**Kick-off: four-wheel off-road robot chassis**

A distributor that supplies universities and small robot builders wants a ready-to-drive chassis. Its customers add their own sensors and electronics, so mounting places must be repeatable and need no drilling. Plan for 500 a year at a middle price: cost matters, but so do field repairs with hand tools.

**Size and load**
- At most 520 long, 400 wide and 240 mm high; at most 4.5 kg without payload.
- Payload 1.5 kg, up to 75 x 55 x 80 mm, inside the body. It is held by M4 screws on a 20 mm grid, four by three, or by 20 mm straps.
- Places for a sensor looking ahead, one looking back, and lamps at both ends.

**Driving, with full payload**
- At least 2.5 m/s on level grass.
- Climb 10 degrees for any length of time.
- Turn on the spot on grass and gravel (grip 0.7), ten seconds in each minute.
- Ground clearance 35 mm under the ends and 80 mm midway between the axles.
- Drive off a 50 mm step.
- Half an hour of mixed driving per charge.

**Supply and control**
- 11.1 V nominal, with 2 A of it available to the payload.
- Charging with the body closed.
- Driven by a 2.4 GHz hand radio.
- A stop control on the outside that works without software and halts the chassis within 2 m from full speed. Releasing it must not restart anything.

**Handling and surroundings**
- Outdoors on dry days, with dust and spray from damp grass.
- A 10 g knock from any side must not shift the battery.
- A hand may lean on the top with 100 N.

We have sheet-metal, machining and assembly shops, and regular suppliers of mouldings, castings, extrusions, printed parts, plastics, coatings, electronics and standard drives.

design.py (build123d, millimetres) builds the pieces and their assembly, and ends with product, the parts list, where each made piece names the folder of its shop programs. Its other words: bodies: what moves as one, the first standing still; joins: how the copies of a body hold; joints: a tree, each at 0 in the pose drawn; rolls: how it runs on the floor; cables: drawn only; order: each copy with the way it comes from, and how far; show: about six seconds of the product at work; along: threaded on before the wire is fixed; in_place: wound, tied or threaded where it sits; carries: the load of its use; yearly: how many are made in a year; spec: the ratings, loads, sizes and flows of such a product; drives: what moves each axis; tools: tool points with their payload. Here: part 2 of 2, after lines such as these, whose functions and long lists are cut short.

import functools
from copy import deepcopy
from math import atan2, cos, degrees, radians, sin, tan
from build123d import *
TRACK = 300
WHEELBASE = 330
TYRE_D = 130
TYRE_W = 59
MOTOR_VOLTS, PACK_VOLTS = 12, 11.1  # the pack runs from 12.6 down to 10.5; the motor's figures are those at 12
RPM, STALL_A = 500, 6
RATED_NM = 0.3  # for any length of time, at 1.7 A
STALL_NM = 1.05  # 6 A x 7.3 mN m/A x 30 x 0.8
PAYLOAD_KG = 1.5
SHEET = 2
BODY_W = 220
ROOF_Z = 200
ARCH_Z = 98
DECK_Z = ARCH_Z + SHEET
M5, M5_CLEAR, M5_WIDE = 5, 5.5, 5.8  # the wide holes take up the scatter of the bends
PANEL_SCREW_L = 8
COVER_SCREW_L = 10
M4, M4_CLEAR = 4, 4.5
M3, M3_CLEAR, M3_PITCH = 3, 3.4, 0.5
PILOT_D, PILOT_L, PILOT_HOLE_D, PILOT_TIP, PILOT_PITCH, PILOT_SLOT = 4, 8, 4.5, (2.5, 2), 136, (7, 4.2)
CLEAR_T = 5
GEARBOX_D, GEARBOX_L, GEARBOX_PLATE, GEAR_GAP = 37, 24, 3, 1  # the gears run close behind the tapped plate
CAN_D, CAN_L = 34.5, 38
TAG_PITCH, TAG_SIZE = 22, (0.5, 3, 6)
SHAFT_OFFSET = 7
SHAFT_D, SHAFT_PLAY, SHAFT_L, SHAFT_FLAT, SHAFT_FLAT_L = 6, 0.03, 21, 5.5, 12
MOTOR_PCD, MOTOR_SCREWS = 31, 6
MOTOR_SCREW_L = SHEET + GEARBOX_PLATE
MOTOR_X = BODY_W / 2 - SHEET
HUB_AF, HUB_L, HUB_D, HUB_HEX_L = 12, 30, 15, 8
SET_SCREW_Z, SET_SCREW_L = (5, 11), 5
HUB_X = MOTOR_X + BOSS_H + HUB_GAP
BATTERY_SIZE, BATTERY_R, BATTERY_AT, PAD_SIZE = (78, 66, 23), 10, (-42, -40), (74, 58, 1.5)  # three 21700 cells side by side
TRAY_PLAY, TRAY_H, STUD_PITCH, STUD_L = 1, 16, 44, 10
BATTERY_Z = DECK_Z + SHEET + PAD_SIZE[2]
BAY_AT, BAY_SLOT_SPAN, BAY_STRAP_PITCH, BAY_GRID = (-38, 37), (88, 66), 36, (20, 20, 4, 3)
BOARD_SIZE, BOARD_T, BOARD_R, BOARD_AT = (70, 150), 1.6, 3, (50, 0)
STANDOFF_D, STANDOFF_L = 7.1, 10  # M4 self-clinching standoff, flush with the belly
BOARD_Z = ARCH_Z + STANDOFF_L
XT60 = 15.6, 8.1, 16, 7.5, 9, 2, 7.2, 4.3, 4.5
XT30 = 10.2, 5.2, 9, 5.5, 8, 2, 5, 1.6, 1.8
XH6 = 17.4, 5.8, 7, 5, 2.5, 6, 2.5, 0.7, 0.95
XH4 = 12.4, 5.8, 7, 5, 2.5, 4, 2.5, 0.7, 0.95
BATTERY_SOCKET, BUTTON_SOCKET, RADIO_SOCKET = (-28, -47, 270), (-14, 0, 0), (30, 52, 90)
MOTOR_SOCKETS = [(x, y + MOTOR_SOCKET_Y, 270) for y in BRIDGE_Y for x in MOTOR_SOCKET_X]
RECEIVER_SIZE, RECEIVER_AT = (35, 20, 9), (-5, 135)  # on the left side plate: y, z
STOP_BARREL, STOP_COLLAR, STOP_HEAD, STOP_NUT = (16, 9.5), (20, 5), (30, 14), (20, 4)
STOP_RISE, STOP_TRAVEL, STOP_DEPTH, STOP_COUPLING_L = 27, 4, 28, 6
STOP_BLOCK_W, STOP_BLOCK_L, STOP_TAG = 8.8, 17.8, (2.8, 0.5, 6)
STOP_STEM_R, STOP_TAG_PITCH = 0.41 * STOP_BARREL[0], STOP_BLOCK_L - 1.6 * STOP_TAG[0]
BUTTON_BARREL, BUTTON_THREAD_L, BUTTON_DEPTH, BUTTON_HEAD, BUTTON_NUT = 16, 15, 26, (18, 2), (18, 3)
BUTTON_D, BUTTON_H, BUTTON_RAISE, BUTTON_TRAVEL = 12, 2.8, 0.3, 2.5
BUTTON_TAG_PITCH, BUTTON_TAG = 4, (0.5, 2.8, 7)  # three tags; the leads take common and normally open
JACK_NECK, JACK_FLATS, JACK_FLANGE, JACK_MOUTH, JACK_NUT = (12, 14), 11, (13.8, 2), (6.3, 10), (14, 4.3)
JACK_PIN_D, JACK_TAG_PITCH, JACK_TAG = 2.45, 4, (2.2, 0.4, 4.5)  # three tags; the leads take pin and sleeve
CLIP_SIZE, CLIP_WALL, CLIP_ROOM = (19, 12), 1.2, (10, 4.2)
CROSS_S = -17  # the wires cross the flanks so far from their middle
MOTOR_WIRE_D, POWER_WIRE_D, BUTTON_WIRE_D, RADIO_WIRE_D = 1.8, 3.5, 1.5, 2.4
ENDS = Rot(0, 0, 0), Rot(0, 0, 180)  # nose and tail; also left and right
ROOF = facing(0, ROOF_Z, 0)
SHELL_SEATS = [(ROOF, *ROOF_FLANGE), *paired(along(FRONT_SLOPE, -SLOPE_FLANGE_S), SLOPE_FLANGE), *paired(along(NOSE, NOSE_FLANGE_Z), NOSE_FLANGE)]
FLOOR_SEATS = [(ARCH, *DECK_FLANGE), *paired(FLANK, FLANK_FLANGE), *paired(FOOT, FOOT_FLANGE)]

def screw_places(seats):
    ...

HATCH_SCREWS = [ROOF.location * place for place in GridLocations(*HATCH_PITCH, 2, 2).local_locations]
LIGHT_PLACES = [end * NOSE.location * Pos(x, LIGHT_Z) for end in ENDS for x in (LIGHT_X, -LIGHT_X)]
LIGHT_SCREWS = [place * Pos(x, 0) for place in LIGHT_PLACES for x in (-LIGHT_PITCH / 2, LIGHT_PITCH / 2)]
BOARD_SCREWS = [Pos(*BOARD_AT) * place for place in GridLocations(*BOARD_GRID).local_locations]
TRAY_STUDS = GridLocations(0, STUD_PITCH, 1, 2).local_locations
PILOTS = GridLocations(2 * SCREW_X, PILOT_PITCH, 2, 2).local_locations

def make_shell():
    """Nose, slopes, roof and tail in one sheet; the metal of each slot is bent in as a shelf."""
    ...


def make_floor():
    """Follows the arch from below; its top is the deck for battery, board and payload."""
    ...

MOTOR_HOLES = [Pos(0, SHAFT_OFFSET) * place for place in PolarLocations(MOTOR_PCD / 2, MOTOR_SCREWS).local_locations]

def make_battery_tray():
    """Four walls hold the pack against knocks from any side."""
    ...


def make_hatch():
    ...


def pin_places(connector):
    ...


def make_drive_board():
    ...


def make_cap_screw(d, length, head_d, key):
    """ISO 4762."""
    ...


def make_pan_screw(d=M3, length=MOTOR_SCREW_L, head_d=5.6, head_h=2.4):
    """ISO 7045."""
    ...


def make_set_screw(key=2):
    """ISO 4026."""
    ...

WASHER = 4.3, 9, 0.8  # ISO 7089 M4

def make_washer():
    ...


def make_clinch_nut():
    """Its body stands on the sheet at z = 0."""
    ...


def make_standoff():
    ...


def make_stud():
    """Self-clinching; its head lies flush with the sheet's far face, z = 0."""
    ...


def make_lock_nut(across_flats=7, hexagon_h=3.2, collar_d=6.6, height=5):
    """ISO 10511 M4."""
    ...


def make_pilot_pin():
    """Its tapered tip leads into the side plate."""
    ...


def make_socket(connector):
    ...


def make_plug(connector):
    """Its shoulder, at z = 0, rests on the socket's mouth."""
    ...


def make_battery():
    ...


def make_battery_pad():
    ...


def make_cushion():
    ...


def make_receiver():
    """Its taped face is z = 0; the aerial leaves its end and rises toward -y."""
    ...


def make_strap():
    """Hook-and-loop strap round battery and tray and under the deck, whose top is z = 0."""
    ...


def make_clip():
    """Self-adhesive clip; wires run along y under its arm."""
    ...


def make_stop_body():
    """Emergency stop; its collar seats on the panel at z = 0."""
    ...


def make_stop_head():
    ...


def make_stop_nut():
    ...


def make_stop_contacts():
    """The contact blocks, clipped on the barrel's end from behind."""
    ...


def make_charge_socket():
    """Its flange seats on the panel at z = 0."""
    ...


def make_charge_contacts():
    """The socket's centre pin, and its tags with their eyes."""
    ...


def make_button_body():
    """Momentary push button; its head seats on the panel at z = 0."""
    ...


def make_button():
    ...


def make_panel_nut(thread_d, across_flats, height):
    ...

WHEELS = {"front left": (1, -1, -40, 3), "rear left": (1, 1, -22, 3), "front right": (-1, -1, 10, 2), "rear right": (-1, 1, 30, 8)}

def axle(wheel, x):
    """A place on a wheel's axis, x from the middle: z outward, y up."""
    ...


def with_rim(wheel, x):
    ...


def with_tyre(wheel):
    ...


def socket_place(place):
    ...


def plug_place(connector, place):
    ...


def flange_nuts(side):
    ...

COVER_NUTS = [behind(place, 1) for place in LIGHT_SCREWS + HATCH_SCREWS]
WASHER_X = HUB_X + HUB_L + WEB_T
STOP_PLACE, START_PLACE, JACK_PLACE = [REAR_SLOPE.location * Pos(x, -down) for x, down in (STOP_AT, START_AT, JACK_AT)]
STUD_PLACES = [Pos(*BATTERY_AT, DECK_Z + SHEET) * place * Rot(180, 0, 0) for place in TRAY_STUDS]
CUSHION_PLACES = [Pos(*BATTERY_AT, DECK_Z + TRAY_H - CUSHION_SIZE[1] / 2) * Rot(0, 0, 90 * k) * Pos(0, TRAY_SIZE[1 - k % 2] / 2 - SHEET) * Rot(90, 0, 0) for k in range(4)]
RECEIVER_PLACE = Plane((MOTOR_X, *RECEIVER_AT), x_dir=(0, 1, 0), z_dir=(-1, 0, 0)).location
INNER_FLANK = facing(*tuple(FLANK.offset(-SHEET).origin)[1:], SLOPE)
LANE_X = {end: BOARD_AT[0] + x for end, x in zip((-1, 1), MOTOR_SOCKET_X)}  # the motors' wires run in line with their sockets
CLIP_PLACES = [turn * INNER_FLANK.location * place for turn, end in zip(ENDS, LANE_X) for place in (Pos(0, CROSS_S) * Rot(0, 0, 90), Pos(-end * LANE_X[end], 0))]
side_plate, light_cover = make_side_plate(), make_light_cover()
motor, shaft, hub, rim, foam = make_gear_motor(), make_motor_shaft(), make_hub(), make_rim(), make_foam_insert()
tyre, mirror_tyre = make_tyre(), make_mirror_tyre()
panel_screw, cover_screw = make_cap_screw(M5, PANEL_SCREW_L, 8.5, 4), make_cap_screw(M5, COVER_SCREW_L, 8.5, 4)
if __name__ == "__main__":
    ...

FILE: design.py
    wheel_screw, board_screw, motor_screw, nut = make_cap_screw(M4, 10, 7, 3), make_cap_screw(M4, 8, 7, 3), make_pan_screw(), make_clinch_nut()
    set_screw, washer, standoff, clip = make_set_screw(), make_washer(), make_standoff(), make_clip()
    stud, lock_nut, pilot_pin, cushion = make_stud(), make_lock_nut(), make_pilot_pin(), make_cushion()
    motor_socket, motor_plug = make_socket(XT30), make_plug(XT30)
    assembly = Compound(children=[
        Location() * make_floor(),  # Floor-1
        Location() * make_shell(),  # Shell-1
        *[side * side_plate for side in ENDS],  # Side plate
        ROOF.location * make_hatch(),  # Hatch-1
        *[place * light_cover for place in LIGHT_PLACES],  # Light cover
        *[place * panel_screw for place in screw_places(FLOOR_SEATS)],  # Floor screw
        *[place * panel_screw for place in screw_places(SHELL_SEATS)],  # Shell screw
        *[place * Pos(0, 0, CLEAR_T) * cover_screw for place in LIGHT_SCREWS + HATCH_SCREWS],  # Cover screw
        *[place * nut for side in ENDS for place in flange_nuts(side)],  # Flange nut
        *[place * nut for place in COVER_NUTS],  # Cover nut
        *[Pos(0, 0, ARCH_Z) * place * pilot_pin for place in PILOTS],  # Pilot pin
        *[axle(wheel, MOTOR_X) * motor for wheel in WHEELS],  # Gear motor
        *[with_rim(wheel, MOTOR_X) * shaft for wheel in WHEELS],  # Motor shaft
        *[axle(wheel, BODY_W / 2) * hole * motor_screw for wheel in WHEELS for hole in MOTOR_HOLES],  # Motor screw
        *[with_rim(wheel, HUB_X) * hub for wheel in WHEELS],  # Hub
        *[with_rim(wheel, HUB_X + z) * Rot(-90, 0, 0) * Pos(0, 0, SHAFT_FLAT - SHAFT_D / 2 + SET_SCREW_L) * set_screw for wheel in WHEELS for z in SET_SCREW_Z],  # Set screw
        *[with_rim(wheel, TRACK / 2) * rim for wheel in WHEELS],  # Rim
        *[with_rim(wheel, TRACK / 2) * foam for wheel in WHEELS],  # Foam insert
        *[with_tyre(wheel) * tyre for wheel in ("front left", "rear right")],  # Tyre
        *[with_tyre(wheel) * mirror_tyre for wheel in ("rear left", "front right")],  # Mirror tyre
        *[with_rim(wheel, WASHER_X) * washer for wheel in WHEELS],  # Wheel washer
        *[with_rim(wheel, WASHER_X + WASHER[2]) * wheel_screw for wheel in WHEELS],  # Wheel screw
        *[Pos(0, 0, ARCH_Z) * place * standoff for place in BOARD_SCREWS],  # Standoff
        Pos(*BOARD_AT, BOARD_Z) * make_drive_board(),  # Drive board-1
        *[Pos(0, 0, BOARD_Z + BOARD_T) * place * board_screw for place in BOARD_SCREWS],  # Board screw
        socket_place(BATTERY_SOCKET) * make_socket(XT60),  # Battery socket-1
        plug_place(XT60, BATTERY_SOCKET) * make_plug(XT60),  # Battery plug-1
        socket_place(BUTTON_SOCKET) * make_socket(XH6),  # Button socket-1
        plug_place(XH6, BUTTON_SOCKET) * make_plug(XH6),  # Button plug-1
        *[socket_place(place) * motor_socket for place in MOTOR_SOCKETS],  # Motor socket
        *[plug_place(XT30, place) * motor_plug for place in MOTOR_SOCKETS],  # Motor plug
        socket_place(RADIO_SOCKET) * make_socket(XH4),  # Receiver socket-1
        plug_place(XH4, RADIO_SOCKET) * make_plug(XH4),  # Receiver plug-1
        RECEIVER_PLACE * make_receiver(),  # Receiver-1
        Pos(*BATTERY_AT, DECK_Z) * make_battery_tray(),  # Battery tray-1
        *[place * stud for place in STUD_PLACES],  # Tray stud
        *[place * Pos(0, 0, 2 * SHEET) * lock_nut for place in STUD_PLACES],  # Tray nut
        Pos(*BATTERY_AT, DECK_Z + SHEET) * make_battery_pad(),  # Battery pad-1
        *[place * cushion for place in CUSHION_PLACES],  # Tray cushion
        Pos(*BATTERY_AT, BATTERY_Z) * make_battery(),  # Battery-1
        Pos(*BATTERY_AT, DECK_Z) * make_strap(),  # Battery strap-1
        *[place * clip for place in CLIP_PLACES],  # Cable clip
        STOP_PLACE * make_stop_body(),  # Stop button body-1
        STOP_PLACE * make_stop_head(),  # Stop button-1
        STOP_PLACE * make_stop_nut(),  # Stop button nut-1
        STOP_PLACE * make_stop_contacts(),  # Stop button contacts-1
        START_PLACE * make_button_body(),  # Start button body-1
        START_PLACE * make_button(),  # Start button-1
        START_PLACE * Pos(0, 0, -SHEET) * make_panel_nut(BUTTON_BARREL, *BUTTON_NUT),  # Start button nut-1
        JACK_PLACE * make_charge_socket(),  # Charge socket-1
        JACK_PLACE * make_charge_contacts(),  # Charge socket contacts-1
        JACK_PLACE * Pos(0, 0, -SHEET) * make_panel_nut(JACK_NECK[0], *JACK_NUT),  # Charge socket nut-1
    ])


# ================================================================ wiring
POLES = "black rubber", "red rubber"
WIRE_PITCH = MOTOR_WIRE_D + 0.3


def lead(corners, d, finish):
    """A wire on the frame along straight runs, its corners rounded to a little over three diameters."""
    corners = [Vector(c) for c in corners]
    ways = [(b - a).normalized() for a, b in zip(corners, corners[1:])]
    points = [(corners[0], ways[0])]
    for corner, before, after in zip(corners[1:], ways, ways[1:]):
        back = 3.4 * d * tan(radians(before.get_angle(after)) / 2)
        points += [(corner - before * back, before), (corner + after * back, after)]
    points.append((corners[-1], ways[-1]))
    return {"d": d, "finish": finish, "through": [["frame", [round(v, 2) for v in p], [round(v, 3) for v in w]] for p, w in points]}


def plug_pin(connector, place, pin):
    return (plug_place(connector, place) * Pos(*pin_places(connector)[pin], connector[4])).position


def on_flank(end, x, up, height):
    """A point over the inside of the arch's front (-1) or rear (1) flank, up from its middle."""
    point = INNER_FLANK.from_local_coords((0, up, height))
    return x, -end * point.Y, point.Z


def motor_lead(wheel, pole):
    """From a motor's tag up the flank, through the clips, over the relays and down into its plug."""
    side, end = WHEELS[wheel][:2]
    pin = plug_pin(XT30, MOTOR_SOCKETS[list(WHEELS).index(wheel)], pole)
    tag = (axle(wheel, MOTOR_X) * Pos((2 * pole - 1) * TAG_PITCH / 2, SHAFT_OFFSET, -GEARBOX_L - CAN_L - TAG_SIZE[2])).position
    outer = abs(tag.Y) > WHEELBASE / 2
    turn_x = tag.X - side * (7 + 3 * outer)
    lane = 3 - outer if side > 0 else outer  # counted from -x
    x = LANE_X[end] + (lane - 1.5) * WIRE_PITCH
    nest = lane if x > turn_x else 3 - lane
    reach = 2 * (side < 0) + 1 - pole  # how many pins lie before its own, seen from the nose
    lift, cross = CLIP_WALL + CLIP_ROOM[1] / 2, CROSS_S - (nest - 0.5) * WIRE_PITCH
    top_z = pin.Z + 13 + (reach if end < 0 else 3 - reach) * (WIRE_PITCH + 0.7)
    return lead([tag, (turn_x, tag.Y, tag.Z), on_flank(end, turn_x, cross, lift), on_flank(end, x, cross, lift), on_flank(end, x, 30, lift),
                 (x, end * 82, top_z), (pin.X, pin.Y, top_z), pin], MOTOR_WIRE_D, POLES[pole])


def battery_lead(pole):
    pin = plug_pin(XT60, BATTERY_SOCKET, pole)
    x, y, z = BATTERY_AT[0] + BATTERY_SIZE[0] / 2, BATTERY_AT[1] + 21 - 5 * pole, DECK_Z + TRAY_H + POWER_WIRE_D
    top_z = pin.Z + 13 + 5 * pole
    run = 18 - 5 * pole
    return lead([(x, y, z), (x + run, y, z), (x + run, y, top_z), (pin.X, pin.Y, top_z), pin], POWER_WIRE_D, POLES[pole])


# Tags of start, stop and charge socket, in the order of the plug's pins
CONTROL_TAGS = [*[START_PLACE * Pos(way * BUTTON_TAG_PITCH, 0, -BUTTON_DEPTH - BUTTON_TAG[2]) for way in (1, -1)],
                *[STOP_PLACE * Pos(-STOP_BLOCK_W / 2, way * STOP_TAG_PITCH / 2, -STOP_DEPTH - STOP_TAG[2]) for way in (1, -1)],
                *[JACK_PLACE * Pos(0, y, -JACK_NECK[1] - JACK_TAG[2]) for y in (0, -JACK_TAG_PITCH)]]


def control_lead(number):
    """From a tag on the rear slope, under the shelf and over the board into its plug."""
    pin, tag = plug_pin(XH6, BUTTON_SOCKET, number), CONTROL_TAGS[number]
    lower = 3 * (number % 2)  # the second wire of each pair
    top_z = pin.Z + 16 - lower
    corners = [tag.position, (tag * Pos(0, 0, -10 - lower)).position, (pin.X, 90, top_z), (pin.X, pin.Y, top_z), pin]
    return lead(corners, BUTTON_WIRE_D, POLES[0 < number < len(CONTROL_TAGS) - 1])


def receiver_lead():
    top = (plug_place(XH4, RADIO_SOCKET) * Pos(0, 0, XH4[4])).position
    x, y, z = MOTOR_X - RECEIVER_SIZE[2] / 2, RECEIVER_AT[0] + RECEIVER_SIZE[0] / 2, RECEIVER_AT[1]
    return lead([(x, y, z), (x, y + 20, z), (top.X, top.Y, top.Z + 12), top], RADIO_WIRE_D, "black plastic")


# ================================================================ product
def copies(name, first, last=None):
    return [f"{name}-{k}" for k in range(first, (last or first) + 1)]


def thread(place, d, pitch, length, male=False):
    return {"male": male, "d": d, "pitch": pitch, "from": list(place.position), "to": list((place * Pos(0, 0, -length)).position)}


def outward(place):
    return [round(v, 4) for v in Plane(place).z_dir]


def inward(place):
    return [-v for v in outward(place)]


def put_each(name, places, first=1, travel=20):
    """One step for all copies that come from the same direction."""
    ways = {}
    for k, place in enumerate(places, first):
        ways.setdefault(tuple(outward(place)), []).append(f"{name}-{k}")
    return [{"put": names, "from": list(way), "travel": travel} for way, names in ways.items()]


TYRES = dict(zip(WHEELS, ("Tyre-1", "Mirror tyre-1", "Mirror tyre-2", "Tyre-2")))
NUMBER = {wheel: k for k, wheel in enumerate(WHEELS, 1)}
NUTS_A_SIDE = len(flange_nuts(ENDS[0]))
FLOOR_POSTS = copies("Standoff", 1, len(BOARD_SCREWS)) + copies("Pilot pin", 1, len(PILOTS))
UP, DOWN = [0, 0, 1], [0, 0, -1]
PANEL = {"material": "aluminium 5052-H32", "finish": "#2a2a2c paint"}
GEAR_MOTOR = f"gear motor {GEARBOX_D} mm, {MOTOR_VOLTS} V, {RPM} rpm, spur gearbox 30:1, {RATED_NM} N m rated, {STALL_NM} N m and {STALL_A} A at stall"
WHEEL = f"off-road model wheel {TYRE_D} x {TYRE_W}, 2.2 inch rim, {HUB_AF} mm hexagon, rubber tyre on a foam insert, sold ready glued"
STOP_BUTTON = "emergency stop button 16 mm, 30 mm head, twist release, 1 NC"
PUSH_BUTTON = "panel push button 16 mm, momentary, flush, 3 A"
JACK = "DC barrel socket, panel 5.5 x 2.5, M12, 24 V 5 A"
MATES = [("Battery", 1), ("Button", 1), ("Motor", 4), ("Receiver", 1)]


def side_steps(number, side):
    steps = [{"put": [f"Side plate-{number}"]}, *put_each("Flange nut", flange_nuts(ENDS[number - 1]), first=NUTS_A_SIDE * (number - 1) + 1, travel=6)]
    for k in (2 * number - 1, 2 * number):
        steps += [{"put": [f"Gear motor-{k}", f"Motor shaft-{k}"], "from": [-side, 0, 0], "travel": 50},
                  {"put": copies("Motor screw", MOTOR_SCREWS * (k - 1) + 1, MOTOR_SCREWS * k), "from": [side, 0, 0], "travel": 15}]
    return [{"group": f"side {number}", "steps": steps}, {"put": [f"@side {number}"], "from": UP, "travel": 80}]


def panel_steps(place, front, *behind):
    """A unit goes into the slope from outside, and its nut on from inside."""
    return [{"put": front, "from": outward(place), "travel": 40}, *[{"put": [piece], "from": inward(place), "travel": 35} for piece in behind]]


def wheel_steps(wheel):
    """The set screws are first run in until they just clear the flat, so that the hub goes on only in line with it; they are tightened once it has bottomed."""
    k, out = NUMBER[wheel], [WHEELS[wheel][0], 0, 0]
    set_screws = {"put": copies("Set screw", 2 * k - 1, 2 * k), "from": outward(with_rim(wheel, 0) * Rot(-90, 0, 0)), "travel": 10}
    return [{"group": f"{wheel} hub", "steps": [{"put": [f"Hub-{k}"]}, set_screws]},
            {"put": [f"@{wheel} hub"], "from": out, "travel": 25},
            {"put": [f"Rim-{k}", f"Foam insert-{k}", TYRES[wheel]], "from": out, "travel": 50},
            {"put": [f"Wheel washer-{k}"], "from": out, "travel": 40},
            {"put": [f"Wheel screw-{k}"], "from": out, "travel": 45}]


product = {
    "name": "Four-wheel off-road robot chassis",
    "yearly": 500,
    "pieces": {
        "Floor": {"folder": "floor", **PANEL},
        "Shell": {"folder": "shell", **PANEL},
        "Side plate": {"folder": "side_plate", **PANEL},
        "Battery tray": {"folder": "battery_tray", **PANEL},
        "Hatch": {"folder": "hatch", "material": "PC", "finish": "clear"},
        "Light cover": {"folder": "light_cover", "material": "PC", "finish": "clear"},
        "Hub": {"folder": "hub", "material": "brass C360", "finish": "brass"},
        "Drive board": {"folder": "drive_board", "material": "FR4", "finish": "black plastic"},
        # Panel screws take 3 N m, motor screws 0.8 and set screws 1.2, all with medium thread locker.
        "Floor screw": {"bought": f"ISO4762 M5x{PANEL_SCREW_L}", "finish": "blackened steel"},
        "Shell screw": {"bought": f"ISO4762 M5x{PANEL_SCREW_L}", "finish": "blackened steel"},
        "Cover screw": {"bought": f"ISO4762 M5x{COVER_SCREW_L}", "finish": "blackened steel"},
        "Motor screw": {"bought": f"ISO7045 M3x{MOTOR_SCREW_L}", "finish": "zinc steel"},
        "Board screw": {"bought": "ISO4762 M4x8", "finish": "zinc steel"},
        "Set screw": {"bought": f"ISO4026 M4x{SET_SCREW_L}", "finish": "blackened steel"},
        "Wheel screw": {"bought": "ISO4762 M4x10", "finish": "zinc steel"},
        "Wheel washer": {"bought": "ISO7089 M4", "finish": "zinc steel"},
        "Gear motor": {"bought": GEAR_MOTOR, "material": "steel", "finish": "zinc steel", "grams": 213, "threads": [thread(hole, M3, M3_PITCH, GEARBOX_PLATE) for hole in MOTOR_HOLES]},
        "Motor shaft": {"bought": GEAR_MOTOR, "material": "steel", "finish": "steel", "grams": 7},
        "Rim": {"bought": WHEEL, "material": "ABS", "finish": "#1450e6 chrome", "grams": 27},
        "Tyre": {"bought": WHEEL, "material": "rubber NR", "finish": "black rubber", "grams": 139},
        "Mirror tyre": {"bought": WHEEL, "material": "rubber NR", "finish": "black rubber", "grams": 139},
        "Foam insert": {"bought": WHEEL, "material": "foam", "finish": "dark grey foam", "grams": 14},
        "Flange nut": {"bought": "CLINCH M5", "finish": "zinc steel"},
        "Cover nut": {"bought": "CLINCH M5", "finish": "zinc steel"},
        "Pilot pin": {"bought": f"self-clinching pilot pin {PILOT_D} x {PILOT_L}, tapered tip", "material": "stainless steel 304", "finish": "stainless steel", "grams": 0.8},
        "Standoff": {"bought": f"STANDOFF M4x{STANDOFF_L}", "finish": "zinc steel"},
        "Tray stud": {"bought": f"STUD M4x{STUD_L}", "finish": "zinc steel"},
        "Tray nut": {"bought": "ISO10511 M4", "finish": "zinc steel"},
        "Battery socket": {"bought": "XT60 board socket, 2 poles, 30 A", "material": "PA6", "finish": "yellow plastic", "grams": 3.5},
        "Button socket": {"bought": "XH board socket, 6 poles, 2.5 mm, 3 A", "material": "PA6", "finish": "black plastic", "grams": 0.6},
        "Button plug": {"bought": "XH plug, 6 poles, 2.5 mm, 3 A", "material": "PA6", "finish": "black plastic", "grams": 0.6},
        "Battery plug": {"bought": "XT60 plug, 2 poles, 30 A", "material": "PA6", "finish": "yellow plastic", "grams": 3.5},
        "Motor socket": {"bought": "XT30 board socket, 2 poles, 15 A", "material": "PA6", "finish": "black plastic", "grams": 1},
        "Motor plug": {"bought": "XT30 plug, 2 poles, 15 A", "material": "PA6", "finish": "black plastic", "grams": 1},
        "Receiver socket": {"bought": "XH board socket, 4 poles, 2.5 mm, 3 A", "material": "PA6", "finish": "black plastic", "grams": 0.4},
        "Receiver plug": {"bought": "XH plug, 4 poles, 2.5 mm, 3 A", "material": "PA6", "finish": "black plastic", "grams": 0.4},
        "Receiver": {"bought": "radio control receiver 2.4 GHz, 5 V 0.2 W, 5 V pulses, with failsafe", "material": "ABS", "finish": "black plastic", "grams": 7},
        "Battery": {"bought": "lithium-ion battery pack 3S1P 21700, 11.1 V, 4000 mAh, 30 A, with balancing protection board and its own thermistor, charged through its two leads",
                    "material": "PVC", "finish": "#23262e plastic", "grams": 235},
        "Battery pad": {"bought": "self-adhesive non-slip pad 74 x 58 x 1.5", "material": "silicone", "finish": "black rubber", "grams": 7},
        "Tray cushion": {"bought": "self-adhesive foam strip 50 x 10 x 1.5", "material": "foam", "finish": "dark grey foam", "grams": 0.1},
        "Battery strap": {"bought": "hook-and-loop strap 20 x 300", "material": "fabric", "finish": "black fabric", "grams": 4},
        "Cable clip": {"bought": "self-adhesive cable clip 19 x 12, nylon", "material": "PA6", "finish": "black plastic", "grams": 0.5},
        "Stop button body": {"bought": STOP_BUTTON, "material": "PA6", "finish": "black plastic", "grams": 5, "threads": [thread(Location(), STOP_BARREL[0], 1, STOP_BARREL[1], male=True)]},
        "Stop button": {"bought": STOP_BUTTON, "material": "PA6", "finish": "red plastic", "grams": 6},
        "Stop button nut": {"bought": STOP_BUTTON, "material": "PA6", "finish": "grey plastic", "grams": 1.5, "threads": [thread(Pos(0, 0, -SHEET), STOP_BARREL[0], 1, STOP_NUT[1])]},
        "Stop button contacts": {"bought": STOP_BUTTON, "material": "PA6", "finish": "black plastic", "grams": 5},
        "Start button body": {"bought": PUSH_BUTTON, "material": "stainless steel 304", "finish": "stainless steel", "grams": 13.7, "threads": [thread(Location(), BUTTON_BARREL, 1, BUTTON_THREAD_L, male=True)]},
        "Start button": {"bought": PUSH_BUTTON, "material": "stainless steel 304", "finish": "stainless steel", "grams": 2.3},
        "Start button nut": {"bought": "panel nut M16 x 1, 18 across flats", "material": "brass", "finish": "nickel", "grams": 2.4, "threads": [thread(Location(), BUTTON_BARREL, 1, BUTTON_NUT[1])]},
        "Charge socket": {"bought": JACK, "material": "PA6-GF30", "finish": "black plastic", "grams": 2, "threads": [thread(Location(), JACK_NECK[0], 1, JACK_NECK[1], male=True)]},
        "Charge socket contacts": {"bought": JACK, "material": "brass", "finish": "nickel", "grams": 0.45},
        "Charge socket nut": {"bought": "panel nut M12 x 1, 14 across flats", "material": "brass", "finish": "nickel", "grams": 2.1, "threads": [thread(Location(), JACK_NECK[0], 1, JACK_NUT[1])]},
    },
    "bodies": {
        "frame": ["Floor-1"],
        **{wheel: [*[f"{name}-{k}" for name in ("Motor shaft", "Hub", "Rim", "Foam insert", "Wheel washer", "Wheel screw")], TYRES[wheel], *copies("Set screw", 2 * k - 1, 2 * k)] for wheel, k in NUMBER.items()},
        "stop button": ["Stop button-1"],
        "start button": ["Start button-1"],
    },
    "joins": [
        *[[piece, f"Side plate-{k + 1}", "press"] for k in (0, 1) for piece in copies("Flange nut", NUTS_A_SIDE * k + 1, NUTS_A_SIDE * (k + 1))],
        *[[piece, "Shell-1", "press"] for piece in copies("Cover nut", 1, len(COVER_NUTS))],
        *[[piece, "Floor-1", "press"] for piece in FLOOR_POSTS],
        *[[piece, "Battery tray-1", "press"] for piece in copies("Tray stud", 1, len(TRAY_STUDS))],
        *[[socket, "Drive board-1", "solder"] for kind, count in MATES for socket in copies(f"{kind} socket", 1, count)],
        *[[f"{kind} plug-{k}", f"{kind} socket-{k}", "press"] for kind, count in MATES for k in range(1, count + 1)],
        *[[piece, "Floor-1", "glue"] for piece in copies("Cable clip", 1, len(CLIP_PLACES))],
        *[[piece, "Battery tray-1", "glue"] for piece in ("Battery pad-1", *copies("Tray cushion", 1, len(CUSHION_PLACES)))],
        ["Receiver-1", "Side plate-1", "glue"],
        ["Battery strap-1", "Floor-1", "tie"],
    ],
    "joints": [
        *[{"name": wheel, "type": "hinge", "on": "frame", "moves": wheel, "at": list(axle(wheel, MOTOR_X).position), "axis": [1, 0, 0]} for wheel in WHEELS],
        *[{"name": name, "type": "slide", "on": "frame", "moves": name, "at": list(place.position), "axis": inward(place), "range": [0, travel]}
          for name, place, travel in (("stop button", STOP_PLACE, STOP_TRAVEL), ("start button", START_PLACE, BUTTON_TRAVEL))],
    ],
    "drives": [{"joint": wheel, "by": [f"Gear motor-{k}", f"Motor shaft-{k}"], "rated": RATED_NM, "peak": STALL_NM, "speed": RPM * 6} for wheel, k in NUMBER.items()],
    "rolls": {"along": [0, -1, 0], "wheels": [[wheel, TYRES[wheel]] for wheel in WHEELS]},
    "tools": [{"on": "Floor-1", "at": [*BAY_AT, DECK_Z], "payload_kg": PAYLOAD_KG}],
    "carries": [{"on": ["Floor-1"], "newtons": round(PAYLOAD_KG * 9.81)}],
    # Rails
    #   11.1 V, 27 A at most (two bridges held to 12 A, payload, logic, coils): battery, 2.5 mm2 pair, XT60 J1, 25 A fuse F1, contact of the 35 A relay K1.
    #     The suppressor D3 holds what the motors feed back to 18 V at 24 A, within the 18 V of the gate drivers and the 20 V of the gates.
    #   11.1 V, 0.2 A: from F1 through the 0.5 A fuse F2, XH J2 and the stop button to the coils of K1 to K3, and back through the start button or Q9.
    #   11.1 V, 2 A: behind K1 through the fuse F8 to XH J8 beside the payload bay, which is left free for the user's sensors and lamps.
    #   5 V, 0.1 A: regulator U5 behind K1, for the controller U6, the current limiter U7 to U9, the power lamp D1 and the receiver.
    #   Charging, 12.6 V and 2 A: barrel socket, XH J2, 3 A fuse F7, F1, battery. The pack's own board balances its cells and watches their heat.
    # Loads and inputs
    #   Left motors, 6 A each at stall: bridge Q1 to Q4 with gate drivers U1 and U2, 16 A relay K2, XT30 J3 (front) and J4 (rear), a 0.75 mm2 pair each.
    #   Right motors, 6 A each at stall: bridge Q5 to Q8 with gate drivers U3 and U4, 16 A relay K3, XT30 J5 (front) and J6 (rear), a 0.75 mm2 pair each.
    #     Current limit: each bridge has a shunt; at 12 A the comparator U9 shuts its four transistors for 17 us, whatever U6 asks, also on a reversal at speed.
    #     Jam: each motor has a resettable fuse, F3 to F6, that holds 1.85 A and opens within about 6 s at stall; the winding bears 20 s.
    #   Receiver: four-core lead to XH J7 (5 V, ground, speed, steering).
    #   Stop, which is also the off switch: it latches open and drops K1 to K3. K1 cuts bridges and logic; K2 and K3 take the motors off the bridges
    #     and short them, which stops the chassis from full speed in 1 to 1.5 m. There are no holding brakes: on a steep slope it creeps.
    #   Start: only this button pulls the relays in, and U6 then holds them by Q9. Plugging the battery in or releasing the stop starts nothing.
    #     Stop, start and charge socket have a 0.34 mm2 pair each to J2. There are no encoders or fans.
    # U6 is to mix the two channels, reverse the right side, cut back a long overload by the shunts' readings, brake when pulses stop,
    # and let the relays go when the pack runs low; its program is left out
    "cables": [*[motor_lead(wheel, pole) for wheel in WHEELS for pole in (0, 1)], battery_lead(0), battery_lead(1), *map(control_lead, range(len(CONTROL_TAGS))), receiver_lead()],
    "order": [
        {"put": ["Floor-1"]},
        {"put": FLOOR_POSTS, "from": DOWN, "travel": 15},
        *side_steps(1, 1), *side_steps(2, -1),
        *put_each("Floor screw", screw_places(FLOOR_SEATS)),
        *put_each("Cable clip", CLIP_PLACES),
        {"group": "board", "steps": [{"put": ["Drive board-1"]}, {"put": [socket for kind, count in MATES for socket in copies(f"{kind} socket", 1, count)], "from": UP, "travel": 10}]},
        {"put": ["@board"], "from": UP, "travel": 110},
        {"put": copies("Board screw", 1, len(BOARD_SCREWS)), "from": UP, "travel": 20},
        {"put": ["Receiver-1"], "path": [[-10, 0, 0], [0, 0, 10], [-40, 0, 0], [0, 0, 80]]},
        {"put": [*copies("Motor plug", 1, 4), "Receiver plug-1"], "from": UP, "travel": 20},
        {"group": "tray", "steps": [{"put": ["Battery tray-1"]}, {"put": copies("Tray stud", 1, len(TRAY_STUDS)), "from": UP, "travel": 30},
                                    {"put": ["Battery pad-1"], "from": UP, "travel": 30}, {"put": copies("Tray cushion", 1, len(CUSHION_PLACES)), "from": UP, "travel": 20}]},
        {"put": ["@tray"], "from": UP, "travel": 110},
        {"put": copies("Tray nut", 1, len(TRAY_STUDS)), "from": DOWN, "travel": 15},
        {"put": ["Battery-1"], "from": UP, "travel": 110},
        {"put": ["Battery strap-1"], "in_place": "tied"},
        {"group": "shell", "steps": [{"put": ["Shell-1"]}, *put_each("Cover nut", COVER_NUTS, travel=6),
                                     *panel_steps(STOP_PLACE, ["Stop button body-1", "Stop button-1"], "Stop button nut-1", "Stop button contacts-1"),
                                     *panel_steps(START_PLACE, ["Start button body-1", "Start button-1"], "Start button nut-1"),
                                     *panel_steps(JACK_PLACE, ["Charge socket-1", "Charge socket contacts-1"], "Charge socket nut-1")]},
        {"put": ["@shell"], "from": UP, "travel": 160},
        *put_each("Shell screw", screw_places(SHELL_SEATS)),
        *put_each("Light cover", LIGHT_PLACES),
        *put_each("Cover screw", LIGHT_SCREWS),
        *[step for wheel in WHEELS for step in wheel_steps(wheel)],
        {"put": ["Battery plug-1"], "path": [[0, 0, 20], [0, 20, 0], [0, 0, 70]]},
        {"put": ["Button plug-1"], "from": UP, "travel": 95},
        {"put": ["Hatch-1"], "from": UP, "travel": 20},
        *put_each("Cover screw", HATCH_SCREWS, first=len(LIGHT_SCREWS) + 1),
    ],
    "show": [
        {"move": {"start button": BUTTON_TRAVEL}, "seconds": 0.3},
        {"move": {"start button": 0}, "seconds": 0.3},
        {"move": {"roll": 450}, "seconds": 2},
        {"move": {"roll": -250}, "seconds": 2.2},
        {"move": {"roll": 0}, "seconds": 1},
        {"move": {"stop button": STOP_TRAVEL}, "seconds": 0.4},
    ],
    "spec": {"grams": 3850, "size": [TRACK + TYRE_W, WHEELBASE + TYRE_D, ROOF_Z + CLEAR_T + M5], "volts": PACK_VOLTS},
}
